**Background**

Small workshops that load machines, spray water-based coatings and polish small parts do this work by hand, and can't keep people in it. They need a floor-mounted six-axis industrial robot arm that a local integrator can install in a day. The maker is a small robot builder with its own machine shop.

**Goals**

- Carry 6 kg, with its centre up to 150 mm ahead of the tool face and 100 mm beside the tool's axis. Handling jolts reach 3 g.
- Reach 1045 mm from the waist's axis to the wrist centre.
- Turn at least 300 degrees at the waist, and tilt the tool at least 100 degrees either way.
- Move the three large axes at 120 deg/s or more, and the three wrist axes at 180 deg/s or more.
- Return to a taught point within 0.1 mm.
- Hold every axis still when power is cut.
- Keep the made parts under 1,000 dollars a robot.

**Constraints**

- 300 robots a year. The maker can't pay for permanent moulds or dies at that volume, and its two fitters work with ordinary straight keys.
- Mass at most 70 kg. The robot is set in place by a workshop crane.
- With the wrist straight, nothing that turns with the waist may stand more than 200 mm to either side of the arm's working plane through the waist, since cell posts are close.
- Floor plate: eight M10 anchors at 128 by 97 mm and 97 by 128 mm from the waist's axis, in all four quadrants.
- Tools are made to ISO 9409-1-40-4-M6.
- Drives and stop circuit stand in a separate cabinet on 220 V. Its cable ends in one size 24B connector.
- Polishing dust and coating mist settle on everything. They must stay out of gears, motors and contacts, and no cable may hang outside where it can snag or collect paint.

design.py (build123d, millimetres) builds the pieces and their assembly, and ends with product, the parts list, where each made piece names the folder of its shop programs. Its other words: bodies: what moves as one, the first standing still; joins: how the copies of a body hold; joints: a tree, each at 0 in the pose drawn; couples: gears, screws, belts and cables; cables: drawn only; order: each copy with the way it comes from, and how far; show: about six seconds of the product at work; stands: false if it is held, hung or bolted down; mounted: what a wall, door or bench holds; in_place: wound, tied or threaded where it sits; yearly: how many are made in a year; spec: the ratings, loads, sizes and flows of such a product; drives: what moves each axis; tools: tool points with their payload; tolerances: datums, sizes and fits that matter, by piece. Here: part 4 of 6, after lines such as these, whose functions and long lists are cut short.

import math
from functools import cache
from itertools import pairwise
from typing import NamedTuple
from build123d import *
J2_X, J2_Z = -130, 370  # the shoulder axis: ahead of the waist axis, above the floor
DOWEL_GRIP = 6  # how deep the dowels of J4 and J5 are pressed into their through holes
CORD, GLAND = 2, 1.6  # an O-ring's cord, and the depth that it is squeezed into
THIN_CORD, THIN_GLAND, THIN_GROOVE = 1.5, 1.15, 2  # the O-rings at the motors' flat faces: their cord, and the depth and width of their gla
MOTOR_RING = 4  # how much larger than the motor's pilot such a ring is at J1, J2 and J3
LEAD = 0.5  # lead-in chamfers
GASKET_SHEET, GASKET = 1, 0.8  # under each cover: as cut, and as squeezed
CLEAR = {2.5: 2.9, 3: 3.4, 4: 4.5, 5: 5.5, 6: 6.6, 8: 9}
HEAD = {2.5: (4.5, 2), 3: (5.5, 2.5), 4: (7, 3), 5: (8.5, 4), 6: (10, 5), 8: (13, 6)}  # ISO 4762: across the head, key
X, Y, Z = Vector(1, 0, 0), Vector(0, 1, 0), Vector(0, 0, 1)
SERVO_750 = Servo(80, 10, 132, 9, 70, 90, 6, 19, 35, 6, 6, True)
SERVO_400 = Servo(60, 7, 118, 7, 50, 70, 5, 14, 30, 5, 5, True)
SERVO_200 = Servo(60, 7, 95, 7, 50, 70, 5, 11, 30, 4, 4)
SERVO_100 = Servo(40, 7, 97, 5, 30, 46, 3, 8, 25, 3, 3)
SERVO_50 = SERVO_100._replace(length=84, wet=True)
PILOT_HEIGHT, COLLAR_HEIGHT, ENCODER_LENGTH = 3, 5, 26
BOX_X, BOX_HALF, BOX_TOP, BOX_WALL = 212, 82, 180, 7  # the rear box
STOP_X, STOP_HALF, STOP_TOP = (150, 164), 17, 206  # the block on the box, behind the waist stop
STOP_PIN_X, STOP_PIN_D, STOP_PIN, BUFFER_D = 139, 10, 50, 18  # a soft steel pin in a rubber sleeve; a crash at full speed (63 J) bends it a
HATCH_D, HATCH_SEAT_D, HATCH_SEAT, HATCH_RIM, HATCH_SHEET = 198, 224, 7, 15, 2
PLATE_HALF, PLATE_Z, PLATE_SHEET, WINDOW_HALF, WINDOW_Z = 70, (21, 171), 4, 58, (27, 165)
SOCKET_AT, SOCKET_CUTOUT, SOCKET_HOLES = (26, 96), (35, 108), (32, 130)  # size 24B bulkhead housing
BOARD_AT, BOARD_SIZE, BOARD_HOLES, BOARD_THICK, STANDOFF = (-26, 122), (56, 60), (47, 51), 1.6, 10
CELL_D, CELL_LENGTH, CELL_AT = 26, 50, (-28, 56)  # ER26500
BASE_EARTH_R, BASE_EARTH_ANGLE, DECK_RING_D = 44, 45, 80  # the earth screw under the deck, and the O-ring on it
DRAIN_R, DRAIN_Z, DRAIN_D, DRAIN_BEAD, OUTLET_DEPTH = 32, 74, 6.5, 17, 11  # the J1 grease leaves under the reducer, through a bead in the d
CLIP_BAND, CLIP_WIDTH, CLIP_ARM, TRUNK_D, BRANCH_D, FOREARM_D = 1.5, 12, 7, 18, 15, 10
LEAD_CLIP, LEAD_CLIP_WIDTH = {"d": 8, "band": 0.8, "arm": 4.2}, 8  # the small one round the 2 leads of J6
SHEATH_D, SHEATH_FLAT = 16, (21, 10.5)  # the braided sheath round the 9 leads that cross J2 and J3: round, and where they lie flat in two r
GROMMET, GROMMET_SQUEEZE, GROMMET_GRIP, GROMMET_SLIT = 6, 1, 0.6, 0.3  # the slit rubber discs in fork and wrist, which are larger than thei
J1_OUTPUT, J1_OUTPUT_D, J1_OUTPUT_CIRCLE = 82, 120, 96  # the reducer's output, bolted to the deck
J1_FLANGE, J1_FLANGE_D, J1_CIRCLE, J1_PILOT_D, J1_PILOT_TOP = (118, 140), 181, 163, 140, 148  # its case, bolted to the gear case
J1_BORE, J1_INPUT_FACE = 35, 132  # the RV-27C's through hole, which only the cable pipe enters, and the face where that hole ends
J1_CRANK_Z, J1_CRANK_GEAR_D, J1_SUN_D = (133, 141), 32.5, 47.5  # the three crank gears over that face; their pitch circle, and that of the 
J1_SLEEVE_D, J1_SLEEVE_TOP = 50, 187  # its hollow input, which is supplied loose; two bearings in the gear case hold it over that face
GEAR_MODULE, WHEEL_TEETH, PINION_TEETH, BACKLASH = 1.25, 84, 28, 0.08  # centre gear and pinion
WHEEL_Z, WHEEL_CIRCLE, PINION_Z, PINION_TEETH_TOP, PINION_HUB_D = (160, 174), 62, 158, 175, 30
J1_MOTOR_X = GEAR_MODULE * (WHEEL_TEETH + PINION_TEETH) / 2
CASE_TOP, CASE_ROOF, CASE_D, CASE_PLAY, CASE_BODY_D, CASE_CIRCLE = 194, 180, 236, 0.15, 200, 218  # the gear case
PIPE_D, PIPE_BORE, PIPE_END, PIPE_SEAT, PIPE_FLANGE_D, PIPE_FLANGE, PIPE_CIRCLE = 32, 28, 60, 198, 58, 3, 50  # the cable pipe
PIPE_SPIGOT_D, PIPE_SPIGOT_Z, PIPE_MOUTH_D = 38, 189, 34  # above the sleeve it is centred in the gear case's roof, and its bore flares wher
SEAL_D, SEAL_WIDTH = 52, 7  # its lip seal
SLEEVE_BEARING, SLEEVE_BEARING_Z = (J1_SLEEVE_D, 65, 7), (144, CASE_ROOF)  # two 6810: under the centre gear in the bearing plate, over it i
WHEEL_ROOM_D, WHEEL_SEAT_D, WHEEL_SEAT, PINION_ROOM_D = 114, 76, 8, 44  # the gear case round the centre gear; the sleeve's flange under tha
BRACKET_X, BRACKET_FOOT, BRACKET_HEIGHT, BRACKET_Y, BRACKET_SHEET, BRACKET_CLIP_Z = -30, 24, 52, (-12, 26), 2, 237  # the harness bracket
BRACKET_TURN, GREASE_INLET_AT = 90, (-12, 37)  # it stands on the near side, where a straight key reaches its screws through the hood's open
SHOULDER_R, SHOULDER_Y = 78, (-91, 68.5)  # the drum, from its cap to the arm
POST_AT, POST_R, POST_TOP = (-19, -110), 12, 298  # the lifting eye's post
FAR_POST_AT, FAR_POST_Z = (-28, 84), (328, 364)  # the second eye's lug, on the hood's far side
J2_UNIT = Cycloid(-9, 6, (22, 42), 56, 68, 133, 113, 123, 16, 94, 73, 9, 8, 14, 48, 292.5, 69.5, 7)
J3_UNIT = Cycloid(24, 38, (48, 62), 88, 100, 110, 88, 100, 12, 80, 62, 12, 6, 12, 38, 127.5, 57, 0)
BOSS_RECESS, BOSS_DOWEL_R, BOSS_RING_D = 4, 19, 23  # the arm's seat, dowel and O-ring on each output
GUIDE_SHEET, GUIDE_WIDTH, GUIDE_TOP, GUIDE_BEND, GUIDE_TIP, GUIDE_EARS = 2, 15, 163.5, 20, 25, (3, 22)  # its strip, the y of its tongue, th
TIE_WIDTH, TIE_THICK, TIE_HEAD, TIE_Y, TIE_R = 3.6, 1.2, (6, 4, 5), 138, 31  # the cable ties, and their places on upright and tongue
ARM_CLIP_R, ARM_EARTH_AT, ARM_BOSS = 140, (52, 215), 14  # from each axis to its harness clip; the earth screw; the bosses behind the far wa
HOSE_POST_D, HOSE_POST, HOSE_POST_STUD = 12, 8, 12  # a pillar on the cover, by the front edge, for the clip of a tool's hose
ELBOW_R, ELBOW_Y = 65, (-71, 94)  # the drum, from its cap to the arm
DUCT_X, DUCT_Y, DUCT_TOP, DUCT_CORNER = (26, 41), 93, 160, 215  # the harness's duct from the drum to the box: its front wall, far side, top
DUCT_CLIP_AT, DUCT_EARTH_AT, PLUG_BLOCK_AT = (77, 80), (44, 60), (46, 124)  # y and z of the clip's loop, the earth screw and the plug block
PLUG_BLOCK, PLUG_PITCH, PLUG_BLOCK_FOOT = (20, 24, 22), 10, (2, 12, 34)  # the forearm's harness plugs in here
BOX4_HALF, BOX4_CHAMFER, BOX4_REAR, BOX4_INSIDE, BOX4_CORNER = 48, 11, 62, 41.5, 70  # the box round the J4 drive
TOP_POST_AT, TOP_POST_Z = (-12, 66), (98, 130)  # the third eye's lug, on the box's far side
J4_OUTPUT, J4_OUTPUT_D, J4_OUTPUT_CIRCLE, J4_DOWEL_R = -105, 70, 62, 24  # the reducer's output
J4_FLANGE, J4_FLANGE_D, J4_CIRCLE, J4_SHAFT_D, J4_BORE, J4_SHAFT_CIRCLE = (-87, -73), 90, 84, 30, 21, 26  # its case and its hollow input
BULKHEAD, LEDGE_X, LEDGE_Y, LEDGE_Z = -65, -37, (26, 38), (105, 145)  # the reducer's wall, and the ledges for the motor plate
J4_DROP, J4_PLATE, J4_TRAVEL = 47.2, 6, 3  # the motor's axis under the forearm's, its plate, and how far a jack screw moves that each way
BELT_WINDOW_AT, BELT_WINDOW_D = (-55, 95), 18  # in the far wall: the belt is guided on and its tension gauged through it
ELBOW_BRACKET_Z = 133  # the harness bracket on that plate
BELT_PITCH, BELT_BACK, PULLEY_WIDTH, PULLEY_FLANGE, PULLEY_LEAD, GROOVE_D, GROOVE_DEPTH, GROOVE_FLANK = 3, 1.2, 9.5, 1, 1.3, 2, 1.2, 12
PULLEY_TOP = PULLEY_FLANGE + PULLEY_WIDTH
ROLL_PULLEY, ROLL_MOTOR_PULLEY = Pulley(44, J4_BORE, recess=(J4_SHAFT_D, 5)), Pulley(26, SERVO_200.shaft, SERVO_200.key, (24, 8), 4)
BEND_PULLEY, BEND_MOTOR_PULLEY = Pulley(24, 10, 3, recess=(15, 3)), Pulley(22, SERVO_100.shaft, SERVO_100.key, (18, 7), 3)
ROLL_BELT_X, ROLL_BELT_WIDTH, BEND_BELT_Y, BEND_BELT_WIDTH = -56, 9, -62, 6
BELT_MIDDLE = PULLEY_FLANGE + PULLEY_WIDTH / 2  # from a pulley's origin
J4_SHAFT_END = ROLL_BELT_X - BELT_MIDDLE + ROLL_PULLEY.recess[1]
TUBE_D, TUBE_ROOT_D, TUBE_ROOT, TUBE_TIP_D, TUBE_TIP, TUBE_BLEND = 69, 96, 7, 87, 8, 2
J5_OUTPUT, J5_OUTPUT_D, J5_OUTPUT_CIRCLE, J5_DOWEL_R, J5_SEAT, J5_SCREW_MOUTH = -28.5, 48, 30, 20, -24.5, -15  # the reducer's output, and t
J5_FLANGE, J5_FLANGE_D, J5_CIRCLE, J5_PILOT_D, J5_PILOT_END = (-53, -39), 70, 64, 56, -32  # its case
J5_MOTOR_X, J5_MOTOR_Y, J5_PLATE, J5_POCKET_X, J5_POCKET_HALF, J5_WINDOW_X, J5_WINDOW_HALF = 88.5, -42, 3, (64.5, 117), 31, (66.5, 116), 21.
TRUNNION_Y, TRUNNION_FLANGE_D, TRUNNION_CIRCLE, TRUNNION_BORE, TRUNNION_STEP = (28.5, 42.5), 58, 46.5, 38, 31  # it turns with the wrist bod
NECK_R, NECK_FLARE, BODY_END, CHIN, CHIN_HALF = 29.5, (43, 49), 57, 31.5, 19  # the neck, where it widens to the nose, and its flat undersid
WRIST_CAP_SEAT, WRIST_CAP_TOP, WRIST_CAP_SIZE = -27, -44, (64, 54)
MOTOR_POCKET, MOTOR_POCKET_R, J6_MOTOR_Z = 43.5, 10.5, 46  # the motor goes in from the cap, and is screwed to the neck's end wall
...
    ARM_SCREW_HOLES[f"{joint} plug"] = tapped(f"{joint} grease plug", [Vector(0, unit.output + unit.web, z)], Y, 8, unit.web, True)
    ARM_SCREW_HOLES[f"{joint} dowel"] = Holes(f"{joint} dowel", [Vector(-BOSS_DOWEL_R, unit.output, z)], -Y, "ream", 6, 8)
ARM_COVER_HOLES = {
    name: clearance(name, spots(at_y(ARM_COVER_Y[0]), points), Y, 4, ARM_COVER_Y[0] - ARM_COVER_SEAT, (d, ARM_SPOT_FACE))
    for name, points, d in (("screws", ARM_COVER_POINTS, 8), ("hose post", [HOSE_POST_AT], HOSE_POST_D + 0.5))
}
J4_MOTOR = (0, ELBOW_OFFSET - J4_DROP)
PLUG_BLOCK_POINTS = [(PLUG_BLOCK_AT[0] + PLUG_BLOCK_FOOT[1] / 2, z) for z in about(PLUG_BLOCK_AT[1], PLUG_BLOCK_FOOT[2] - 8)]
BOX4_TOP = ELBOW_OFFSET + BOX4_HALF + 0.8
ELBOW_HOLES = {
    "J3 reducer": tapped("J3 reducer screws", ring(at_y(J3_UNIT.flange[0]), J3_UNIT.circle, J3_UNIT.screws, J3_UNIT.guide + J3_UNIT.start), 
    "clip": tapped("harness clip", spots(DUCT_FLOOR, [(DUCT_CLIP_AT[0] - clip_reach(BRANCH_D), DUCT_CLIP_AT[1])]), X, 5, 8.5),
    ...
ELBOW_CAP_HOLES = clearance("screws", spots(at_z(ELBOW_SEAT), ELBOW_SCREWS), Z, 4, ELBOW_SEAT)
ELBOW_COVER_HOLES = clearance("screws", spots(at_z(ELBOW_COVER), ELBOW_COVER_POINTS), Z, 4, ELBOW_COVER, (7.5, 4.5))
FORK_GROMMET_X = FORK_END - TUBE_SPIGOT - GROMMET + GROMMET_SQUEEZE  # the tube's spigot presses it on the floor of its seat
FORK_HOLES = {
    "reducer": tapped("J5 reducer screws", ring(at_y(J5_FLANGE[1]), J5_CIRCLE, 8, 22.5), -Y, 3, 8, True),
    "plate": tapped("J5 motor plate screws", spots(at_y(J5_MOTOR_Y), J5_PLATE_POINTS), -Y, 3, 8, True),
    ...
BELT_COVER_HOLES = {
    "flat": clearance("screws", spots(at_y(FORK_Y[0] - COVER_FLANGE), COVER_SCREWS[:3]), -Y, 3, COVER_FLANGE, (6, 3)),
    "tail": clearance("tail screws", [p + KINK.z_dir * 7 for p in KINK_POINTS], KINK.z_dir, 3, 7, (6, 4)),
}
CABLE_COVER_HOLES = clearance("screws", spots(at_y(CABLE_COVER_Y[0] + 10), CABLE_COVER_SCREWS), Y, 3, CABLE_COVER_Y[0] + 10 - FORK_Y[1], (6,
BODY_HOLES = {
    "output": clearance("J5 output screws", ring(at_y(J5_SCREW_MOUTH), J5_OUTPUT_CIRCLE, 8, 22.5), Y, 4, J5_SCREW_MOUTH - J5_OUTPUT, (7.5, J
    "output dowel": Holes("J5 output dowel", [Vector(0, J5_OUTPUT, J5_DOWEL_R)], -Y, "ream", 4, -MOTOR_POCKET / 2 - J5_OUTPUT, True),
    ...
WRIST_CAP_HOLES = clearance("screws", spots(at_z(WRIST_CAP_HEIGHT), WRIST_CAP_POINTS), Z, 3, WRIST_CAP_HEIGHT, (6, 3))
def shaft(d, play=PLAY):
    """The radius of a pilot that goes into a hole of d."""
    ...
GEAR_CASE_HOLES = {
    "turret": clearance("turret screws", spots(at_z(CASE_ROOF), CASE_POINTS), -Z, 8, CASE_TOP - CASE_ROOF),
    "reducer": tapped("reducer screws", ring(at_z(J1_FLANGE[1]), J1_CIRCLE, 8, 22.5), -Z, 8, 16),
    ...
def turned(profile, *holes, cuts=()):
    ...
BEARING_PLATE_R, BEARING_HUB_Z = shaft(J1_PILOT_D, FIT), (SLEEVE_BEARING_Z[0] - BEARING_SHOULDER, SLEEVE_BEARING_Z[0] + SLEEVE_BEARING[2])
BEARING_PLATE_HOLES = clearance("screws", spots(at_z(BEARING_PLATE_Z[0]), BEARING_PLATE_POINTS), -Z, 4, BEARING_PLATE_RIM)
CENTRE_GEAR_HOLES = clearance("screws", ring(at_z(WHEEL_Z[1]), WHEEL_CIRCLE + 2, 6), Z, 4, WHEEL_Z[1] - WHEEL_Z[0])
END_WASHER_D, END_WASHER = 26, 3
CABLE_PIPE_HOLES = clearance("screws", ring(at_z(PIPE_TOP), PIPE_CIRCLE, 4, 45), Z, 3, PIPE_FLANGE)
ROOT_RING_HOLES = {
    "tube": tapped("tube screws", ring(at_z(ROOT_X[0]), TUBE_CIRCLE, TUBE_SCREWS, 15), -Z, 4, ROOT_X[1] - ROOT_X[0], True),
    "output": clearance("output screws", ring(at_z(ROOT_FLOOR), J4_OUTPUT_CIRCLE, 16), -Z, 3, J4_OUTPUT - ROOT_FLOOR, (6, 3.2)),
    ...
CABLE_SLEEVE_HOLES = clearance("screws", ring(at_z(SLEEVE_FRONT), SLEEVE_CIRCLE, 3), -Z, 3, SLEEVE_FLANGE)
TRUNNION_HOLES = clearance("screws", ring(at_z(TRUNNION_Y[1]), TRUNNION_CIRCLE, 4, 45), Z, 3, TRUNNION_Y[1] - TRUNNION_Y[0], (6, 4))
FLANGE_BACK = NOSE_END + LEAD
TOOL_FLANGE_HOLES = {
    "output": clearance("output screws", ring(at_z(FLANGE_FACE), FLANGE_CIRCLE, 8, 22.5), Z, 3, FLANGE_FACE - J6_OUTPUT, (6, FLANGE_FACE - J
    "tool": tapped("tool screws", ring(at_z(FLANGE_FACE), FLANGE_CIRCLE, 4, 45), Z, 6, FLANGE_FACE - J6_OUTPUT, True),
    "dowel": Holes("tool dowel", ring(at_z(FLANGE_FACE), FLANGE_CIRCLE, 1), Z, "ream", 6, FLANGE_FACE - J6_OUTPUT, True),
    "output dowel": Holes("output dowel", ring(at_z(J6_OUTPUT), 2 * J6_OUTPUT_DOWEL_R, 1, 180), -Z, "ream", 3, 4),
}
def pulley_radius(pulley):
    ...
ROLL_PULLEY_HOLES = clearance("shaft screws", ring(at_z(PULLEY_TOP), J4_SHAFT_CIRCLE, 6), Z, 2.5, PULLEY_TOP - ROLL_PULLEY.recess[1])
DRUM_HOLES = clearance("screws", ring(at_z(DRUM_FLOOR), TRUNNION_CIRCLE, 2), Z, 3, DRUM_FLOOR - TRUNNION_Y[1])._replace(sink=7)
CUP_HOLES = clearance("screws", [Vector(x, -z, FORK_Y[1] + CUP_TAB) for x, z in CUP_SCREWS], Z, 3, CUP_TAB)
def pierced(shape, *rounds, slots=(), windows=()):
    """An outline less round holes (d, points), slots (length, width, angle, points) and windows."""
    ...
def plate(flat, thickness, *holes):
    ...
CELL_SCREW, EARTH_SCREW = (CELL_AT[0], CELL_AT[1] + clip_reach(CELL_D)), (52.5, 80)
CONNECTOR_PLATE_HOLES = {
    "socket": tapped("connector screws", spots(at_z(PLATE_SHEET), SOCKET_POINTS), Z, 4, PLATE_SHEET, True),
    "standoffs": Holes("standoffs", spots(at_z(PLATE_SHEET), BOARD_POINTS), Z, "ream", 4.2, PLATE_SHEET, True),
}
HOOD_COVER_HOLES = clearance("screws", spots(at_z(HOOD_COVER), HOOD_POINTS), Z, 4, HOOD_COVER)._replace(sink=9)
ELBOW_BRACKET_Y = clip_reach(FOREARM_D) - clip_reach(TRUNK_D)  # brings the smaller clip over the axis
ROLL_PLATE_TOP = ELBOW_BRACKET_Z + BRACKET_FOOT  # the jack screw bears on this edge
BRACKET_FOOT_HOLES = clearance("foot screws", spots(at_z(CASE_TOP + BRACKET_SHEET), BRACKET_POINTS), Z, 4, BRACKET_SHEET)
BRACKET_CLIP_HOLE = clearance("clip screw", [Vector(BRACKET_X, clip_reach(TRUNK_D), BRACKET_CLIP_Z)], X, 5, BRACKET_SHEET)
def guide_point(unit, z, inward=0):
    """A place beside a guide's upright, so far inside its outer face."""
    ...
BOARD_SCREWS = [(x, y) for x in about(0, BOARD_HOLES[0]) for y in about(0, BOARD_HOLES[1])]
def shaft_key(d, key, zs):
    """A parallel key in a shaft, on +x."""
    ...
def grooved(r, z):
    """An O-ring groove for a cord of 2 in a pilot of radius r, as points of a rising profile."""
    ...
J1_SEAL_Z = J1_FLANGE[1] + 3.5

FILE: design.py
J1_UNIT_HOLES = {
    "case": clearance("case", ring(at_z(J1_FLANGE[0]), J1_CIRCLE, 8, 22.5), -Z, 8, J1_FLANGE[1] - J1_FLANGE[0]),
    "output": tapped("output", ring(at_z(J1_OUTPUT), J1_OUTPUT_CIRCLE, 8, 22.5), -Z, 8, 17),
    "dowel": Holes("dowel", ring(at_z(J1_OUTPUT), J1_OUTPUT_CIRCLE, 1), -Z, "ream", 8.05, 6.4),
    "input": tapped("input", ring(at_z(WHEEL_Z[0]), WHEEL_CIRCLE + 2, 6), Z, 4, WHEEL_SEAT, True),
    "grease": Holes("grease ways between the cranks", ring(at_z(J1_OUTPUT), 2 * DRAIN_R + 4, 3, 90), -Z, "drill", 8, J1_INPUT_FACE - J1_OUTPUT, True),
}


def make_j1_reducer_case():
    r, pilot = J1_OUTPUT_D / 2 + 0.05, shaft(J1_PILOT_D)
    return turned([(r, J1_OUTPUT + 7), (73, J1_OUTPUT + 7, 1), (73, J1_FLANGE[0]), (J1_FLANGE_D / 2, J1_FLANGE[0], 1), (J1_FLANGE_D / 2, J1_FLANGE[1], 1), (pilot, J1_FLANGE[1]), *grooved(pilot, J1_SEAL_Z), (pilot, J1_PILOT_TOP - 1.5, LEAD), (r, J1_PILOT_TOP - 1.5), (r, 128.05), (r + 5, 128.05), (r + 5, 99.95), (r, 99.95)], J1_UNIT_HOLES["case"])


def make_j1_reducer_output():
    """The carrier. Its crank gears are drawn as part of it, to their pitch circles"""
    r, hole, gear = shaft(J1_OUTPUT_D), J1_BORE / 2, shaft(J1_CRANK_GEAR_D, 2 * BACKLASH)
    crank = [(0, J1_INPUT_FACE), (gear / 2, J1_INPUT_FACE), (gear / 2, J1_CRANK_Z[0]), (gear, J1_CRANK_Z[0]), (gear, J1_CRANK_Z[1], LEAD), (0, J1_CRANK_Z[1])]
    with BuildPart() as p:
        add(spun([(hole, J1_OUTPUT, LEAD), (r, J1_OUTPUT, LEAD), (r, 100), (r + 5, 100), (r + 5, 128), (r, 128), (r, J1_INPUT_FACE), (hole, J1_INPUT_FACE, LEAD)]))
        add([spun(crank, Pos(at)) for at in ring(Plane.XY, J1_SUN_D + J1_CRANK_GEAR_D, 3, 30)])
        drill(J1_UNIT_HOLES["output"], J1_UNIT_HOLES["dowel"], J1_UNIT_HOLES["grease"])
    return p.part


def make_j1_reducer_input():
    """The sleeve, which ends over the carrier's face. Its teeth, between the crank gears, are drawn to their pitch circle"""
    r, hole, flange, under = J1_SLEEVE_D / 2, J1_BORE / 2, WHEEL_SEAT_D / 2, WHEEL_Z[0] - WHEEL_SEAT
    teeth = [(hole, J1_CRANK_Z[0], LEAD), (J1_SUN_D / 2, J1_CRANK_Z[0], LEAD), (J1_SUN_D / 2, SLEEVE_BEARING_Z[0])]
    journal = [(r, SLEEVE_BEARING_Z[0], LEAD), (r, BEARING_HUB_Z[1]), (r + 2, BEARING_HUB_Z[1]), (r + 2, under)]
    return turned([*teeth, *journal, (flange, under), (flange, WHEEL_Z[0]), (r - 0.015, WHEEL_Z[0]), (r - 0.015, CASE_ROOF), (r, CASE_ROOF), (r, J1_SLEEVE_TOP, LEAD), (hole, J1_SLEEVE_TOP, LEAD)], J1_UNIT_HOLES["input"])


def cycloid_case_holes(unit):
    return clearance("case", ring(at_z(unit.flange[1]), unit.circle, unit.screws, -unit.start), Z, 5, unit.flange[1] - unit.flange[0])


def cycloid_output_holes(unit):
    return tapped("output", ring(at_z(unit.output), unit.output_circle, unit.output_screws), Z, unit.output_screw, 2 * unit.output_screw + 3)


def cycloid_case(unit):
    r, pilot = unit.output_d / 2 + 0.03, shaft(unit.pilot_d)
    return turned([(r - 8, unit.back), (pilot, unit.back, 1), *grooved(pilot, unit.flange[0] - 5), (pilot, unit.flange[0]), (unit.flange_d / 2, unit.flange[0], LEAD), (unit.flange_d / 2, unit.flange[1], LEAD), (unit.circle / 2 - 5, unit.flange[1]), (unit.circle / 2 - 5, unit.flange[1] + 5), (r + 3.5, unit.flange[1] + 6), (r + 3.5, unit.front, 1), (r, unit.front), (r, unit.flange[1] + 4.05), (r + 3, unit.flange[1] + 4.05), (r + 3, unit.back + 13.95), (r - 8, unit.back + 13.95)], cycloid_case_holes(unit))


def input_gear_end(unit, servo):
    return unit.motor + servo.reach + 15


def cycloid_output(unit, servo):
    r, gear, end = shaft(unit.output_d), servo.shaft / 2 + 4.55, input_gear_end(unit, servo) + 0.05
    dowel = Holes("dowel", [Vector(-BOSS_DOWEL_R, 0, unit.output)], Z, "ream", 6.05, 8.4)
    return turned([(gear, unit.back + 14), (r + 3, unit.back + 14), (r + 3, unit.flange[1] + 4), (r, unit.flange[1] + 4), (r, unit.output, LEAD), (6.5, unit.output), (6.5, end), (gear, end)], cycloid_output_holes(unit), dowel)


def cycloid_input(unit, servo):
    """The reducer's input gear, bored and keyed for the motor; its teeth aren't drawn."""
    start, floor, end, r = unit.motor + COLLAR_HEIGHT, unit.motor + servo.reach + 1, input_gear_end(unit, servo), servo.shaft / 2
    with BuildPart() as p:
        add(turned([(r, start, LEAD), (r + 4.5, start), (r + 4.5, end), (CLEAR[servo.end_screw] / 2, end), (CLEAR[servo.end_screw] / 2, floor), (r, floor)]))
        add(keyway(servo.shaft, servo.key, (start, floor)), mode=Mode.SUBTRACT)
    return p.part


J4_UNIT_HOLES = {
    "case": clearance("case", ring(at_z(J4_FLANGE[0]), J4_CIRCLE, 12, 15), -Z, 3, J4_FLANGE[1] - J4_FLANGE[0]),
    "output": tapped("output", ring(at_z(J4_OUTPUT), J4_OUTPUT_CIRCLE, 16), -Z, 3, 7.5),
    "dowel": Holes("dowel", ring(at_z(J4_OUTPUT), 2 * J4_DOWEL_R, 1, 180), -Z, "ream", 4.05, 5),
    "input": tapped("input", ring(at_z(J4_SHAFT_END), J4_SHAFT_CIRCLE, 6), Z, 2.5, 7.5),
}


def make_j4_reducer_case():
    r, inner, front, back = J4_SHAFT_D / 2 + 0.03, J4_OUTPUT_D / 2 + 0.03, *J4_FLANGE
    return turned([(r, back + 2), (26, back + 2), (26, back), (shaft(J4_FLANGE_D), back, LEAD), (shaft(J4_FLANGE_D), front), (inner, front), (inner, front + 3.95), (38, front + 3.95), (38, back - 2.95), (r, back - 2.95)], J4_UNIT_HOLES["case"])

def make_j4_reducer_output():
    r, outer, front, back = J4_SHAFT_D / 2 + 0.03, shaft(J4_OUTPUT_D), *J4_FLANGE
    profile = [(r + 4, J4_OUTPUT), (outer, J4_OUTPUT, LEAD), (outer, front + 4), (37.95, front + 4), (37.95, back - 3), (r, back - 3), (r, front + 0.05), (25.05, front + 0.05), (25.05, front - 8.05), (r, front - 8.05), (r, J4_OUTPUT + 1), (r + 4, J4_OUTPUT + 1)]
    return turned(profile, J4_UNIT_HOLES["output"], J4_UNIT_HOLES["dowel"])


def make_j4_reducer_input():
    r, front = J4_SHAFT_D / 2 - 0.01, J4_FLANGE[0]
    return turned([(J4_BORE / 2, J4_OUTPUT + 2), (r, J4_OUTPUT + 2), (r, front - 8), (25, front - 8), (25, front), (r, front), (r, J4_SHAFT_END, 0.3), (J4_BORE / 2, J4_SHAFT_END)], J4_UNIT_HOLES["input"])


J5_COLLAR = BEND_BELT_Y - BELT_MIDDLE + PULLEY_TOP  # the end screw draws the pulley against it
J5_WASHER = BEND_BELT_Y - BELT_MIDDLE + BEND_PULLEY.recess[1]
J5_UNIT_HOLES = {
    "case": clearance("case", ring(at_z(J5_FLANGE[0]), J5_CIRCLE, 8, 22.5), -Z, 3, J5_FLANGE[1] - J5_FLANGE[0]),
    "output": tapped("output", ring(at_z(J5_OUTPUT), J5_OUTPUT_CIRCLE, 8, 22.5), Z, 4, 7.2),
    "dowel": Holes("dowel", [Vector(0, -J5_DOWEL_R, J5_OUTPUT)], Z, "ream", 4.05, 6),
    "input": tapped("input", [Z * (J5_WASHER + 0.5)], -Z, 4, 9),
}


def make_j5_reducer_case():
    r, inner, pilot, back, front = BEND_PULLEY.bore / 2 + 2.03, J5_OUTPUT_D / 2 + 0.03, shaft(J5_PILOT_D), *J5_FLANGE
    profile = [(r, back - 3), (16, back - 3), (16, back), (J5_FLANGE_D / 2, back), (J5_FLANGE_D / 2, front, LEAD), (pilot, front), (pilot, J5_PILOT_END, LEAD), (inner, J5_PILOT_END), (inner, front - 3.95), (29, front - 3.95), (29, back + 2.95), (r, back + 2.95)]
    return turned(profile, J5_UNIT_HOLES["case"])


def make_j5_reducer_output():
    r, outer, back, front = BEND_PULLEY.bore / 2 + 2.03, shaft(J5_OUTPUT_D), *J5_FLANGE
    profile = [(0, J5_OUTPUT), (outer, J5_OUTPUT, LEAD), (outer, front - 4), (28.95, front - 4), (28.95, back + 3), (r, back + 3), (r, front - 8.05), (22.05, front - 8.05), (22.05, front - 0.95), (0, front - 0.95)]
    return turned(profile, J5_UNIT_HOLES["output"], J5_UNIT_HOLES["dowel"])


def make_j5_reducer_input():
    r, front, end = BEND_PULLEY.bore / 2, J5_FLANGE[1], J5_UNIT_HOLES["input"].at[0].Z
    with BuildPart() as p:
        add(turned([(0, front - 1), (22, front - 1), (22, front - 8), (r + 2, front - 8), (r + 2, J5_COLLAR), (r - 0.01, J5_COLLAR), (r - 0.01, end, 0.3), (0, end)], J5_UNIT_HOLES["input"]))
        add(shaft_key(BEND_PULLEY.bore, BEND_PULLEY.key, (end + 0.4, J5_COLLAR - 0.3)))
    return p.part


J6_HUB = (J6_MOTOR_Z + SERVO_50.collar, J6_MOTOR_Z + SERVO_50.reach + 3)  # the wave generator's hub, from the shaft's collar to its end screw
J6_UNIT_HOLES = {
    "case": clearance("case", ring(at_z(NOSE_RING), NOSE_CIRCLE, 12), Z, 2.5, NOSE_RING - BODY_END, (4.8, 2.7)),
    "case dowel": Holes("case dowel", ring(at_z(BODY_END), 2 * J6_DOWEL_R, 1, 15), -Z, "ream", 3.05, 3.4),
    "output": tapped("output", ring(at_z(J6_OUTPUT), FLANGE_CIRCLE, 8, 22.5), Z, 3, 6),
    "dowel": Holes("dowel", ring(at_z(J6_OUTPUT), 2 * J6_OUTPUT_DOWEL_R, 1, 180), Z, "ream", 3.05, 4.5),
    "plug": tapped("way to the end screw", [Z * J6_OUTPUT], Z, 8, 6),  # its plug seats on the step under the thread
}


def make_j6_reducer_case():
    """The nose: its ring holds the circular spline, and its neck the crossed-roller bearing."""
    back, pilot = BODY_END - J6_PILOT, shaft(J6_PILOT_D)
    outside = [(7.03, back), (pilot, back, LEAD), (pilot, BODY_END), (NOSE_D / 2, BODY_END, LEAD), (NOSE_D / 2, NOSE_RING, LEAD), (NOSE_NECK_D / 2, NOSE_RING), (NOSE_NECK_D / 2, NOSE_END, 0.3)]
    inside = [(18.03, NOSE_END), (18.03, 72.05), (20.05, 72.05), (20.05, 67.95), (18.03, 67.95), (18.03, 58.95), (7.03, 58.95)]
    return turned(outside + inside, J6_UNIT_HOLES["case"], J6_UNIT_HOLES["case dowel"], cuts=[notch("J6 zero notch", at_z(NOSE_END), Z, FLANGE_D / 2, 90)])


def make_j6_reducer_output():
    outside = [(0, J6_OUTPUT), (shaft(J6_OUTPUT_D), J6_OUTPUT, LEAD), (shaft(J6_OUTPUT_D), FLANGE_BACK), (18, FLANGE_BACK), (18, 72), (20, 72), (20, 68), (18, 68), (18, 59)]
    inside = [(16.05, 59), (16.05, 65.05), (7.5, 65.05), (7.5, J6_OUTPUT - 7.5), (0, J6_OUTPUT - 7.5)]
    return turned(outside + inside, J6_UNIT_HOLES["output"], J6_UNIT_HOLES["dowel"], J6_UNIT_HOLES["plug"])


def make_j6_reducer_input():
    """The wave generator, keyed to the motor's shaft and drawn against its collar by an end screw."""
    r, (start, end), floor = SERVO_50.shaft / 2, J6_HUB, J6_MOTOR_Z + SERVO_50.reach + 0.5
    with BuildPart() as p:
        add(turned([(r, start, 0.3), (7, start), (7, 59), (16, 59), (16, 65), (7, 65), (7, end), (CLEAR[3] / 2, end), (CLEAR[3] / 2, floor), (r, floor)]))
        add(keyway(SERVO_50.shaft, SERVO_50.key, (start, floor)), mode=Mode.SUBTRACT)
    return p.part


def bearing_ring(sizes, outer):
    """A ring of a deep-groove bearing. The balls are drawn as a ridge on the inner ring, which runs in the outer ring's groove"""
    bore_r, outer_r, width = sizes[0] / 2, sizes[1] / 2, sizes[2]
    gap = 0.03 * outer
    r, (low, high) = bore_r + (outer_r - bore_r) * 0.32 + gap, about(width / 2, 3 + 2 * gap)
    race = [(r, width), (r, high), (r + 2, high), (r + 2, low), (r, low), (r, 0)]
    return turned([*race, (outer_r, 0, 0.3), (outer_r, width, 0.3)] if outer else [*race, (bore_r, 0), (bore_r, width)])


def o_ring(bore_d, cord):
    with BuildPart() as p:
        Torus((bore_d + cord) / 2, cord / 2)
    return p.part


def make_sealing_washer():
    return turned([(4.1, 0), (6, 0), (6, 1), (4.1, 1)])


def make_lip_seal():
    r = shaft(PIPE_D)
    return turned([(r + 3, 0), (SEAL_D / 2, 0), (SEAL_D / 2, SEAL_WIDTH, LEAD), (SEAL_D / 2 - 1.5, SEAL_WIDTH), (SEAL_D / 2 - 1.5, 1.5), (r + 3.5, 1.5), (r + 2.5, 6), (r, 5.5), (r, 4.5)])


def belt(first, second, apart, width):
    """A toothed belt's back, on a pulley at the origin and one further along +x."""
    with BuildPart() as p:
        for grow, mode in ((BELT_BACK, Mode.ADD), (0, Mode.SUBTRACT)):
            a, b = pulley_radius(first) + grow, pulley_radius(second) + grow
            lean = math.degrees(math.acos((a - b) / apart))
            with BuildSketch(at_z(-width / 2)):
                with BuildLine():
                    ThreePointArc(polar(a, lean), (-a, 0), polar(a, -lean))
                    ThreePointArc(X * apart + polar(b, lean), (apart + b, 0), X * apart + polar(b, -lean))
                    for side in (1, -1):
                        Line(polar(a, side * lean), X * apart + polar(b, side * lean))
                make_face()
            extrude(amount=width, mode=mode)
    return p.part


def p_clip(d, band=CLIP_BAND, arm=CLIP_ARM, width=CLIP_WIDTH, screw=5):
    """A P-clip: its screw on z, its loop along x on the -y side."""
    reach = clip_reach(d, band, arm)
    with BuildPart() as p:
        with BuildSketch(at_x(-width / 2)):
            add(rect(Plane.XY, (-reach, width / 2), (0, 2 * band)))
            with Locations((-reach, d / 2 + band)):
                Circle(d / 2 + band)
                Circle(d / 2, mode=Mode.SUBTRACT)
        extrude(amount=width)
        drill(clearance("screw", [Z * 2 * band], Z, screw, 2 * band))
    return p.part


def make_cable_tie():
    """Drawn tight round a guide's strip and the flat bundle; the middle of the strip's outer face is the origin, and +x points out of it."""
    wide, thick = SHEATH_FLAT
    side = [(0, GUIDE_WIDTH / 2 + 0.3), (-GUIDE_SHEET - 1.5, wide / 2), (-GUIDE_SHEET - thick, wide / 2)]
    with BuildPart() as p:
        with BuildSketch(mode=Mode.PRIVATE) as held:
            Polygon(*side, *[(x, -y) for x, y in side[::-1]], align=None)
            fillet(held.vertices().group_by(Axis.X)[0], 2.5)
        with BuildSketch():
            offset(held.sketch, TIE_THICK)
            add(held.sketch, mode=Mode.SUBTRACT)
        extrude(amount=TIE_WIDTH / 2, both=True)
        add(block((-GUIDE_SHEET - thick - TIE_HEAD[1], -GUIDE_SHEET - thick), about(0, TIE_HEAD[0]), about(0, TIE_HEAD[2]), 0.5))
    return p.part


def make_buffer():
    return turned([(STOP_PIN_D / 2 - 0.1, 0), (BUFFER_D / 2, 0), (BUFFER_D / 2, STOP_TOP - BOX_TOP, 1), (STOP_PIN_D / 2 - 0.1, STOP_TOP - BOX_TOP)])


def make_window_plug():
    r = BELT_WINDOW_D / 2
    return turned([(0, -6), (r + 0.2, -6, 1), (r + 0.2, 0), (r + 2.5, 0), (r + 2.5, 2, 1), (0, 2)])


def make_hose_post():
    return turned([(0, -HOSE_POST_STUD), (2, -HOSE_POST_STUD, 0.4), (2, 0), (HOSE_POST_D / 2, 0), (HOSE_POST_D / 2, HOSE_POST, 1), (0, HOSE_POST)], tapped("clip screw", [Z * HOSE_POST], Z, 4, 5))


def make_plug_block():
    """Four keyed couplings with their plugs in, on a foot; it stands in the elbow's frame."""
    (y, z), x, (deep, long, high), (thick, reach, wide) = PLUG_BLOCK_AT, DUCT_X[1], PLUG_BLOCK, PLUG_BLOCK_FOOT
    with BuildPart() as p:
        add([block((x, x + deep), (y - long, y), about(z, high), 1), block((x, x + thick), (y - 3, y + reach), about(z, wide), 0.5)])
        drill(clearance("screws", spots(at_x(x + thick), PLUG_BLOCK_POINTS), X, 4, thick))
    return p.part


PULLEY_WASHER = 1


def make_pulley_washer():
    return turned([(2.15, 0), (6, 0), (6, PULLEY_WASHER), (2.15, PULLEY_WASHER)])


EYE_R, EYE_WIRE, EYE_HEIGHT, EYE_SHANK = 13.15, 6.3, 17, 15  # JIS B 1168


def make_lifting_eye():
    with BuildPart() as p:
        add(spun([(0, -EYE_SHANK), (4, -EYE_SHANK, 0.6), (4, 0), (8, 0), (8, 3), (5, 6), (0, 6)]))
        with Locations(Pos(0, 0, EYE_HEIGHT) * Rot(90, 0, 0)):
            Torus(EYE_R, EYE_WIRE / 2)
    return p.part


SOCKET_FLANGE, SOCKET_HEIGHT, SOCKET_BACK = 5, 27, 16


def make_connector():
    """A size 24B bulkhead housing with its insert and its two latch levers."""
    wide, long = SOCKET_CUTOUT
    with BuildPart() as p:
        extrude(rect(Plane.XY, about(0, 43), about(0, 140), 4), SOCKET_FLANGE, Z)
        extrude(rect(Plane.XY, about(0, 43), about(0, 118), 5), SOCKET_HEIGHT, Z)
        extrude(rect(at_z(SOCKET_HEIGHT), about(0, wide + 1), about(0, long + 3), 3), 8, -Z, mode=Mode.SUBTRACT)
        extrude(rect(at_z(-SOCKET_BACK), about(0, wide - 1), about(0, long - 4), 3), SOCKET_BACK + SOCKET_HEIGHT - 2, Z)
        add([rod(s, -Z, 3, 8) for s in grid(at_z(SOCKET_HEIGHT), (-9, 0, 9), range(-42, 43, 12))], mode=Mode.SUBTRACT)
        for way in (1, -1):
            add([block((side * 21, side * 24), (way * 26, way * 58), (12, 24), 1) for side in (1, -1)])
            add(block((-24, 24), (way * 54, way * 60), (22, SOCKET_HEIGHT + 4), 1.5))
        drill(clearance("screws", grid(at_z(SOCKET_FLANGE), about(0, SOCKET_HOLES[0]), about(0, SOCKET_HOLES[1])), Z, 4, SOCKET_FLANGE))
    return p.part


def make_cell():
    return turned([(0, 0), (CELL_D / 2, 0, 0.8), (CELL_D / 2, CELL_LENGTH, 0.8), (0, CELL_LENGTH)])


def make_earth_lug():
    return plate(pierced(rect(Plane.XY, (-5, 5), (-5, 14), 4), (5.3, [(0, 0)])), 1)


def make_standoff():
    return turned([(1.5, 0), (2.1, 0), (2.1, STANDOFF), (1.5, STANDOFF)])


@cache
def fastener(kind, d, length=0):
    """A socket screw with its head on z = 0, a set or countersunk screw with its top there, or a dowel or nut standing on it."""
    if kind == "Nut":
        with BuildPart() as p:
            with BuildSketch():
                RegularPolygon(0.8 * d, 6, major_radius=False)
                Circle(d / 2, mode=Mode.SUBTRACT)
            extrude(amount=0.94 * d)
        return p.part
    if kind == "Dowel":
        return turned([(0, 0), (d / 2, 0, 0.1 * d), (d / 2, length, 0.1 * d), (0, length)])
    across, key = HEAD[d]
    shank = [(d / 2, 0), (d / 2, -length, min(0.12 * d, 0.6)), (0, -length)]
    top, profile = {
        "Button screw": (0.55 * d, [(0, 0.55 * d), (0.4 * d, 0.55 * d), (0.86 * d, 0.22 * d), (0.95 * d, 0.08 * d), (0.95 * d, 0)]),
        "Set screw": (0, [(0, 0)]),
        "Countersunk screw": (0, [(0, 0), (1.12 * d, 0), (d / 2, -0.62 * d)]),
    }.get(kind, (d, [(0, d), (across / 2, d, 0.1 * d), (across / 2, 0)]))
    key = {"Button screw": key - 0.5, "Countersunk screw": key - 0.5, "Set screw": d / 2}.get(kind, key)
    with BuildPart() as p:
        add(turned(profile + shank[kind == "Countersunk screw":]))
        with BuildSketch(at_z(top)):
            RegularPolygon(key / 2, 6, major_radius=False)
        extrude(amount=-0.55 * (top or d), mode=Mode.SUBTRACT)
    return p.part


# ================================================================ places
def stand(at, way, across=None):
    return Location(Plane(at, across, way) if across else Plane(at, z_dir=way))


def seated(frame, holes, lift=0):
    """The places of the screws in a set of holes; lift is what lies under their heads."""
    return [frame * stand(p + holes.out * (lift - holes.recess[1]), holes.out) for p in holes.at]


AT_WHEEL = Rot(0, 0, 180 / WHEEL_TEETH)
AT_PINION = Pos(J1_MOTOR_X, 0, 0) * Rot(0, 0, 180)
AT_J1_MOTOR = Pos(J1_MOTOR_X, 0, CASE_TOP) * Rot(0, 180, 0)
AT_J2_INPUT = ON_J2 * Rot(0, 0, 90)
AT_J2_MOTOR = AT_J2_INPUT * Pos(0, 0, J2_UNIT.motor)
AT_J3_MOTOR = ON_J3 * Pos(0, 0, J3_UNIT.motor)
AT_J4_MOTOR = ELBOW * stand((LEDGE_X + J4_PLATE, *J4_MOTOR), -X, Z)
AT_J5_MOTOR = FORK * stand((J5_MOTOR_X, J5_MOTOR_Y, 0), -Y, X)
AT_J6_MOTOR = WRIST * Pos(0, 0, J6_MOTOR_Z)
AT_J6_CASE = AT_J6_MOTOR * Rot(0, 0, 90)  # its socket faces the trunnion
AT_J5_OUTPUT = WRIST * ALONG_Y
TO_FLANGE, ON_GASKET = Pos(0, 0, -BELT_MIDDLE), Pos(0, 0, GASKET)  # from a belt's middle to a pulley's origin; from a seat to its cover
AT_ROLL_PULLEY = ON_J4 * Pos(0, 0, ROLL_BELT_X) * TO_FLANGE
AT_ROLL_MOTOR_PULLEY = ELBOW * stand((ROLL_BELT_X, *J4_MOTOR), -X, Z) * TO_FLANGE
AT_BEND_PULLEY = ON_J5 * Pos(0, 0, BEND_BELT_Y) * TO_FLANGE
AT_BEND_MOTOR_PULLEY = FORK * stand((J5_MOTOR_X, BEND_BELT_Y, 0), -Y, X) * TO_FLANGE
AT_PULLEY_WASHER = ON_J5 * Pos(0, 0, J5_WASHER) * FLIP
SEATS = {  # of the flat covers: z points out of the housing
    "base": BASE * Pos(0, 0, HATCH_SEAT) * FLIP, "plate": BASE * at_x(BOX_X).location, "hood": HOOD_SEAT.location, "shoulder": Pos(J2_X, 0, J2_Z) * at_y(SHOULDER_Y[0]).location,
    "elbow cap": ELBOW * at_y(ELBOW_Y[0]).location, "elbow cover": ELBOW * at_x(BOX4_REAR).location, "wrist": WRIST * Pos(0, 0, WRIST_CAP_SEAT) * FLIP,
}
AT_BASE_COVER, AT_PLATE, AT_HOOD_COVER, AT_SHOULDER_CAP, AT_ELBOW_CAP, AT_ELBOW_COVER, AT_WRIST_CAP = (seat * ON_GASKET for seat in SEATS.values())
PLATE_X = BOX_X + GASKET
AT_SOCKET = AT_PLATE * Pos(*SOCKET_AT, PLATE_SHEET)
AT_BOARD = BASE * stand((PLATE_X + PLATE_SHEET - STANDOFF, *BOARD_AT), -X, -Y)
AT_CELL = BASE * stand((PLATE_X - CLIP_BAND - CELL_D / 2, CELL_AT[0] - CELL_LENGTH / 2, CELL_AT[1]), Y)
AT_CELL_CLIP = BASE * stand((PLATE_X, *CELL_SCREW), -X, -Y)
AT_EARTH = BASE * stand((PLATE_X, *EARTH_SCREW), -X, -Y)
AT_BASE_CLIP = BASE * stand(BASE_HOLES["clip"].at[0], -Z, -X)
AT_TURRET_BRACKET, ON_BRACKET = Rot(0, 0, BRACKET_TURN), stand(BRACKET_CLIP_HOLE.at[0], X, -Z)
AT_TURRET_CLIP = AT_TURRET_BRACKET * ON_BRACKET
AT_ARM_CLIPS = [ARM * stand(p, Y, (-heading.X, 0, -heading.Y)) for p, heading in zip(ARM_SCREW_HOLES["clips"].at, ARM_CLIP_WAYS)]
AT_TIES = [
    frame * place
    for frame, unit in ((AT_J2_GUIDE, J2_UNIT), (AT_J3_GUIDE, J3_UNIT))
    for place in (Pos(guide_point(unit, TIE_Y)) * Rot(0, -unit.guide_lean, 0), Pos(TIE_R, 0, GUIDE_TOP) * Rot(0, -90, 0))
]
AT_ELBOW_BRACKET = ELBOW * stand((LEDGE_X + J4_PLATE, ELBOW_BRACKET_Y, ELBOW_BRACKET_Z), X, -Z) * Pos(-BRACKET_X, 0, -CASE_TOP)
AT_ELBOW_CLIP = AT_ELBOW_BRACKET * ON_BRACKET
AT_DUCT_CLIP = ELBOW * stand(ELBOW_HOLES["clip"].at[0], X, Z)
AT_FORK_CLIP = FORK * stand(FORK_HOLES["clip"].at[0], Y, -X)
AT_FORK_GROMMET = FORK * at_x(FORK_GROMMET_X).location
AT_WRIST_GROMMET = WRIST * at_y(TRUNNION_STEP + GROMMET).location
AT_BASE_EARTH = BASE * stand(BASE_HOLES["earth"].at[0], -Z, polar(1, BASE_EARTH_ANGLE + 90))
AT_ARM_EARTH = ARM * stand(ARM_SCREW_HOLES["earth"].at[0], Y, -Z)
AT_ELBOW_EARTH = ELBOW * stand(ELBOW_HOLES["earth"].at[0], X, Y)
AT_FORK_EARTH = FORK * stand(FORK_HOLES["earth"].at[0], Y, Z)
AT_GREASE_PORTS = {
    "turret": seated(TURRET, GEAR_CASE_HOLES["plug"]) + seated(TURRET, TURRET_HOLES["vent"]),
    "upper arm": seated(ARM, ARM_SCREW_HOLES["J2 plug"]) + seated(ARM, ARM_SCREW_HOLES["J3 plug"]),
    "elbow": seated(ELBOW, ELBOW_HOLES["vent"]),
}
ON_CLIP, ON_WASHER = Pos(0, 0, 2 * CLIP_BAND), Pos(0, 0, 1)
AT_EYES = [Pos(*POST_AT, POST_TOP), Pos(*FAR_POST_AT, FAR_POST_Z[1]), ELBOW * Pos(*TOP_POST_AT, TOP_POST_Z[1])]
IN_GLAND, IN_THIN_GLAND = GLAND - CORD / 2, Pos(0, 0, THIN_GLAND - THIN_CORD / 2)  # from the face that an O-ring seals on to its middle
O_RINGS = {  # bore and cord
    "J1 O-ring": (J1_PILOT_D - 2 * GLAND, CORD), "J2 O-ring": (J2_UNIT.pilot_d - 2 * GLAND, CORD), "J3 O-ring": (J3_UNIT.pilot_d - 2 * GLAND, CORD), "J6 O-ring": (J6_PILOT_D - 2 * CORD, CORD),
    "Large motor O-ring": (SERVO_750.pilot + MOTOR_RING, THIN_CORD), "Small motor O-ring": (SERVO_400.pilot + MOTOR_RING, THIN_CORD), "Wrist motor O-ring": (SERVO_50.pilot, THIN_CORD),
    "Deck O-ring": (DECK_RING_D - 2 * CORD, CORD), "Pipe O-ring": (PIPE_SPIGOT_D, CORD), "Hub O-ring": (BOSS_RING_D - 2 * CORD, CORD),
}


def on_motor(place, servo):
    return [place * stand(p, -Z) for p in motor_holes(at_z(-servo.flange), servo)]


def set_screw(place, pulley, length):
    return [place * stand((0, pulley.bore / 2 - 0.01 + length, -pulley.hub[1] / 2), Y)]


def dowel(frame, holes):
    return seated(frame, holes, -holes.depth)


# What each set of fasteners holds: its size, the body that carries it, and its places.
FASTENERS = {
    "J1 output": ("Screw M8x30", "base", seated(BASE, BASE_HOLES["output"])),
    "J1 dowel": ("Dowel 8x16", "base", dowel(BASE, BASE_HOLES["dowel"])),
    "J1 outlet": ("Set screw M8x8", "base", seated(BASE, BASE_HOLES["outlet"], -1.5)),
    "stop pin": (f"Dowel {STOP_PIN_D}x{STOP_PIN}", "base", dowel(BASE, BASE_HOLES["stop"])),
    "base cover": ("Button screw M4x10", "base", seated(BASE, BASE_HOLES["hatch"], GASKET + HATCH_SHEET)),
    "connector plate": ("Button screw M4x12", "base", seated(BASE, BASE_HOLES["plate"], GASKET + PLATE_SHEET)),

    "connector": ("Screw M4x10", "base", seated(AT_PLATE, CONNECTOR_PLATE_HOLES["socket"], SOCKET_FLANGE)),
    "base clip": ("Screw M5x10", "base", [AT_BASE_CLIP * ON_CLIP]),
    "cell clip": ("Screw M5x12", "base", [AT_CELL_CLIP * Pos(0, 0, -PLATE_SHEET) * FLIP]),
    "cell clip nut": ("Nut M5", "base", [AT_CELL_CLIP * ON_CLIP]),
    "earth": ("Screw M5x12", "base", [AT_EARTH * Pos(0, 0, -PLATE_SHEET) * FLIP]),
    "earth nut": ("Nut M5", "base", [AT_EARTH * ON_WASHER]),
    "base earth": ("Screw M5x8", "base", [AT_BASE_EARTH * ON_WASHER]),
    "board": ("Screw M3x6", "base", [AT_BOARD * Pos(*p, BOARD_THICK) for p in BOARD_SCREWS]),
    "bearing plate": ("Screw M4x12", "turret", seated(TURRET, BEARING_PLATE_HOLES)),
    "J1 case": ("Screw M8x35", "turret", seated(TURRET, J1_UNIT_HOLES["case"])),
    "gear case": ("Screw M8x30", "turret", seated(TURRET, GEAR_CASE_HOLES["turret"])),
    "gear case dowel": ("Dowel 8x16", "turret", dowel(TURRET, TURRET_HOLES["dowel"])),
    "J1 motor": ("Screw M6x16", "turret", on_motor(AT_J1_MOTOR, SERVO_750)),
    "centre gear": ("Screw M4x20", "waist input", seated(AT_WHEEL, CENTRE_GEAR_HOLES)),
    "pinion": ("Screw M6x16", "waist rotor", [AT_PINION * Pos(0, 0, PINION_Z - END_WASHER) * FLIP]),
    "pipe": ("Screw M3x8", "turret", seated(TURRET, CABLE_PIPE_HOLES)),
    "bracket": ("Screw M4x8", "turret", seated(AT_TURRET_BRACKET, BRACKET_FOOT_HOLES)),
    "turret clip": ("Screw M5x12", "turret", [AT_TURRET_CLIP * Pos(0, 0, -BRACKET_SHEET) * FLIP]),
    "turret clip nut": ("Nut M5", "turret", [AT_TURRET_CLIP * ON_CLIP]),
    "J1 inlet": ("Grease plug M8x10", "turret", [AT_GREASE_PORTS["turret"][0] * ON_WASHER]),
    "J2 outlet": ("Grease plug M8x10", "turret", [AT_GREASE_PORTS["turret"][1] * ON_WASHER]),
    "J2 case": ("Screw M5x30", "turret", seated(AT_J2_GUIDE, cycloid_case_holes(J2_UNIT))[2:]),
    "J2 guide": ("Screw M5x35", "turret", seated(AT_J2_GUIDE, cycloid_case_holes(J2_UNIT), GUIDE_SHEET)[:2]),
    "J2 motor": ("Screw M6x16", "turret", on_motor(AT_J2_MOTOR, SERVO_750)),
    "J2 input": ("Screw M6x25", "shoulder rotor", [ON_J2 * Pos(0, 0, input_gear_end(J2_UNIT, SERVO_750))]),
    "shoulder cap": ("Screw M5x16", "turret", seated(AT_SHOULDER_CAP, SHOULDER_CAP_HOLES)),
    "hood cover": ("Countersunk screw M4x10", "turret", seated(AT_HOOD_COVER, HOOD_COVER_HOLES)),
    "J2 output": ("Screw M8x30", "upper arm", seated(ARM, ARM_SCREW_HOLES["J2"])),
    "J3 output": ("Screw M6x25", "upper arm", seated(ARM, ARM_SCREW_HOLES["J3"])),
    "arm dowels": ("Dowel 6x16", "upper arm", dowel(ARM, ARM_SCREW_HOLES["J2 dowel"]) + dowel(ARM, ARM_SCREW_HOLES["J3 dowel"])),
    "arm plugs": ("Grease plug M8x10", "upper arm", [p * ON_WASHER for p in AT_GREASE_PORTS["upper arm"]]),
    "arm earth": ("Screw M5x8", "upper arm", [AT_ARM_EARTH * ON_WASHER]),
    "arm clips": ("Screw M5x10", "upper arm", [p * ON_CLIP for p in AT_ARM_CLIPS]),
    "arm cover": ("Button screw M4x12", "upper arm", seated(ARM, ARM_COVER_HOLES["screws"])),
    "J3 case": ("Screw M5x30", "elbow", seated(AT_J3_GUIDE, cycloid_case_holes(J3_UNIT))[2:]),
    "J3 guide": ("Screw M5x30", "elbow", seated(AT_J3_GUIDE, cycloid_case_holes(J3_UNIT), GUIDE_SHEET)[:2]),
    "J3 motor": ("Screw M5x14", "elbow", on_motor(AT_J3_MOTOR, SERVO_400)),
    "J3 input": ("Screw M5x25", "elbow rotor", [ON_J3 * Pos(0, 0, input_gear_end(J3_UNIT, SERVO_400))]),
    "J3 outlet": ("Grease plug M8x10", "elbow", [p * ON_WASHER for p in AT_GREASE_PORTS["elbow"]]),
    "elbow bracket": ("Screw M4x8", "elbow", seated(AT_ELBOW_BRACKET, BRACKET_FOOT_HOLES)),
    "elbow clip": ("Screw M5x12", "elbow", [AT_ELBOW_CLIP * Pos(0, 0, -BRACKET_SHEET) * FLIP]),
    "elbow clip nut": ("Nut M5", "elbow", [AT_ELBOW_CLIP * ON_CLIP]),
    "duct clip": ("Screw M5x10", "elbow", [AT_DUCT_CLIP * ON_CLIP]),
    "elbow earth": ("Screw M5x8", "elbow", [AT_ELBOW_EARTH * ON_WASHER]),
    "plug block": ("Screw M4x8", "elbow", seated(ELBOW, ELBOW_HOLES["plugs"], PLUG_BLOCK_FOOT[0])),
    "elbow cap": ("Screw M4x12", "elbow", seated(AT_ELBOW_CAP, ELBOW_CAP_HOLES)),
    "J4 case": ("Screw M3x20", "elbow", seated(ON_J4, J4_UNIT_HOLES["case"])),
    "J4 plate": ("Screw M5x12", "elbow", seated(ELBOW, ELBOW_HOLES["ledges"], J4_PLATE)),
    "J4 motor": ("Screw M5x12", "elbow", on_motor(AT_J4_MOTOR, SERVO_200)),
    "jack": ("Set screw M5x12", "elbow", seated(ELBOW, ELBOW_HOLES["jack"], ROLL_PLATE_TOP + 12 - BOX4_TOP)),
    "elbow cover": ("Screw M4x12", "elbow", seated(AT_ELBOW_COVER, ELBOW_COVER_HOLES)),
    "roll pulley": ("Screw M2.5x12", "roll input", seated(AT_ROLL_PULLEY, ROLL_PULLEY_HOLES)),
    "roll motor pulley": ("Set screw M4x6", "roll rotor", set_screw(AT_ROLL_MOTOR_PULLEY, ROLL_MOTOR_PULLEY, 6)),
    "J4 output": ("Screw M3x12", "forearm", seated(ON_J4, ROOT_RING_HOLES["output"])),
    "J4 dowel": ("Dowel 4x10", "forearm", [ON_J4 * Pos(-J4_DOWEL_R, 0, J4_OUTPUT - DOWEL_GRIP)]),
    "sleeve": ("Screw M3x10", "forearm", seated(ON_J4, CABLE_SLEEVE_HOLES)),
    "root dowel": ("Dowel 4x10", "forearm", dowel(ON_J4, ROOT_RING_HOLES["dowel"])),
    "fork dowel": ("Dowel 4x10", "forearm", dowel(FORK, FORK_HOLES["dowel"])),
    "tube root": ("Painted screw M4x16", "forearm", seated(ON_J4, ROOT_RING_HOLES["tube"], TUBE_ROOT)),
    "tube tip": ("Painted screw M4x16", "forearm", seated(FORK, FORK_HOLES["tube"], TUBE_TIP)),
    "J5 case": ("Screw M3x20", "forearm", seated(ON_J5, J5_UNIT_HOLES["case"])),
    "J5 plate": ("Screw M3x10", "forearm", seated(FORK, FORK_HOLES["plate"], J5_PLATE)),
    "J5 motor": ("Screw M3x8", "forearm", on_motor(AT_J5_MOTOR, SERVO_100)),
    "fork earth": ("Screw M5x8", "forearm", [AT_FORK_EARTH * ON_WASHER]),
    "fork clip": ("Screw M3x8", "forearm", [AT_FORK_CLIP * Pos(0, 0, 2 * LEAD_CLIP["band"])]),
    "coil cup": ("Screw M3x10", "forearm", seated(ON_J5, CUP_HOLES)),
    "belt cover": ("Screw M3x8", "forearm", seated(FORK, BELT_COVER_HOLES["flat"])),
    "belt cover tail": ("Screw M3x8", "forearm", seated(FORK, BELT_COVER_HOLES["tail"])),
    "cable cover": ("Screw M3x12", "forearm", seated(FORK, CABLE_COVER_HOLES)),
    "bend pulley": ("Button screw M4x8", "bend input", [AT_PULLEY_WASHER * Pos(0, 0, PULLEY_WASHER)]),
    "bend motor pulley": ("Set screw M3x5", "bend rotor", set_screw(AT_BEND_MOTOR_PULLEY, BEND_MOTOR_PULLEY, 5)),
    "J5 output": ("Screw M4x10", "wrist", seated(WRIST, BODY_HOLES["output"])),
    "J5 dowel": ("Dowel 4x10", "wrist", seated(WRIST, BODY_HOLES["output dowel"], -DOWEL_GRIP)),
    "trunnion": ("Screw M3x16", "wrist", seated(AT_J5_OUTPUT, TRUNNION_HOLES)),
    "coil drum": ("Countersunk screw M3x8", "wrist", seated(AT_J5_OUTPUT, DRUM_HOLES)),
    "nose": ("Screw M2.5x12", "wrist", seated(WRIST, J6_UNIT_HOLES["case"])),
    "nose dowel": ("Dowel 3x8", "wrist", dowel(WRIST, BODY_HOLES["nose dowel"])),
    "J6 motor": ("Screw M3x10", "wrist", on_motor(AT_J6_MOTOR, SERVO_50)),
    "wrist cap": ("Screw M3x20", "wrist", seated(AT_WRIST_CAP, WRIST_CAP_HOLES)),
    "J6 output": ("Screw M3x10", "flange", seated(WRIST, TOOL_FLANGE_HOLES["output"])),
    "J6 dowel": ("Dowel 3x8", "flange", dowel(WRIST, TOOL_FLANGE_HOLES["output dowel"])),
    "J6 plug": ("Set screw M8x6", "flange", seated(WRIST, J6_UNIT_HOLES["plug"])),
    "J6 input": ("Screw M3x8", "flange rotor", [WRIST * Pos(0, 0, J6_HUB[1])]),
}
STANDARD = {"Screw": "ISO4762", "Painted screw": "ISO4762", "Grease plug": "ISO4762", "Button screw": "ISO7380", "Countersunk screw": "ISO10642", "Set screw": "ISO4026", "Dowel": "ISO2338", "Nut": "ISO4032"}


def fasteners(size):
    """All copies of one size of fastener."""
    kind, _, numbers = size.rpartition(" ")
    shape = fastener(kind, *map(float, numbers.lstrip("M").split("x")))
    return [place * shape for name, _, places in FASTENERS.values() if name == size for place in places]


def named(*sets):
    """The names of the copies in these sets of fasteners."""
    counts, names = {}, []
    for key, (size, _, places) in FASTENERS.items():
        first = counts.get(size, 0)
        counts[size] = first + len(places)
        names += [f"{size}-{first + k + 1}" for k in range(len(places))] * (key in sets)
    return names


# ================================================================ the harness
def point(frame, p):
    return (frame * Pos(p)).position


def way(frame, v):
    return (point(frame, v) - frame.position).normalized()


class Station(NamedTuple):
    """A point of a cable's way: the body that carries it, its place, its direction, and the side that a bundle's section is measured from."""

    body: str
    at: Vector
    way: Vector
    side: Vector


def begin(body, frame, at, heading, side=X + Y + Z):
    return [Station(body, point(frame, at), way(frame, heading), way(frame, side))]


def within(frame, *points):
    return [point(frame, p) for p in points]


def into(frame, at, heading, straight):
    """The last corner and the end of a way that arrives in this direction."""
    return within(frame, Vector(at) - Vector(heading).normalized() * straight, at)


def onward(path, body, r, ahead, *points):
    """A way carried on: straight ahead to its first corner, and through the others to the last point. Corners are rounded with r, or as their legs allow."""
    path, (_, at, heading, side) = list(path), path[-1]
    points = [at, at + heading * ahead, *points]
    legs = [b - a for a, b in pairwise(points)]
    turns = [a.get_angle(b) for a, b in pairwise(legs)]
    slopes = [0, *[math.tan(math.radians(turn / 2)) for turn in turns], 0]
    most = [leg.length / max(a + b, 1e-6) for leg, (a, b) in zip(legs, pairwise(slopes))]
    for k, turn in enumerate(turns):
        if turn > 0.1:
            radius, heading, count = min(r, *most[k : k + 2]), legs[k].normalized(), math.ceil(turn / (46 if r > 25 else 31))
            axis = Axis((0, 0, 0), heading.cross(legs[k + 1]))
            spoke = heading.cross(axis.direction) * radius
            centre = points[k + 1] - heading * radius * slopes[k + 1] - spoke
            for step in range(count + 1):
                arm, direction, turned_side = (v.rotate(axis, turn * step / count) for v in (spoke, heading, side))
                path += [Station(body, centre + arm, direction, turned_side)] * ((centre + arm - path[-1].at).length > 0.3)
            side = turned_side
    return path[: -1 if (points[-1] - path[-1].at).length < 0.3 else None] + [Station(body, points[-1], legs[-1].normalized(), side)]


def back(path):
    return [Station(body, at, -heading, side) for body, at, heading, side in path[::-1]]


def strand(path, across, up):
    """One lead of a bundle, at a fixed place in the bundle's section."""
    return [s._replace(at=s.at + s.side * across + s.way.cross(s.side) * up) for s in path]


def joined(path, body, r, ahead, rest, straight, *corners):
    """A way carried on into another one."""
    return onward(path, body, r, ahead, *corners, *into(Location(), rest[0].at, rest[0].way, straight))[:-1] + rest


def over_guide(body, frame, unit, low):
    """Up the inside of a guide from the level low, round its bend, and along its tongue."""
    inside = GUIDE_SHEET + SHEATH_FLAT[1] / 2
    start, corner = guide_point(unit, low, inside), guide_point(unit, GUIDE_TOP - inside, inside)
    rise = corner - start
    return onward(begin(body, frame, start, rise, Y.cross(rise)), body, GUIDE_BEND + GUIDE_SHEET - inside, rise.length, point(frame, (GUIDE_TIP, 0, corner.Z)))


def swing(guide, hub):
    """The free length from a guide's tongue, past the axis and through the arm's clip. It is 5 longer than the straight way in the middle of the range."""
    along = lambda r: point(ARM, X.rotate(Axis.Y, -hub.heading) * r + Vector(0, BRANCH_Y, hub.z))
    free = onward(guide[-1:], "upper arm", 62, GUIDE_TIP + 38, along(ARM_CLIP_R - 40), along(ARM_CLIP_R - CLIP_WIDTH / 2))[2:]
    return onward(free, "upper arm", 0, CLIP_WIDTH)
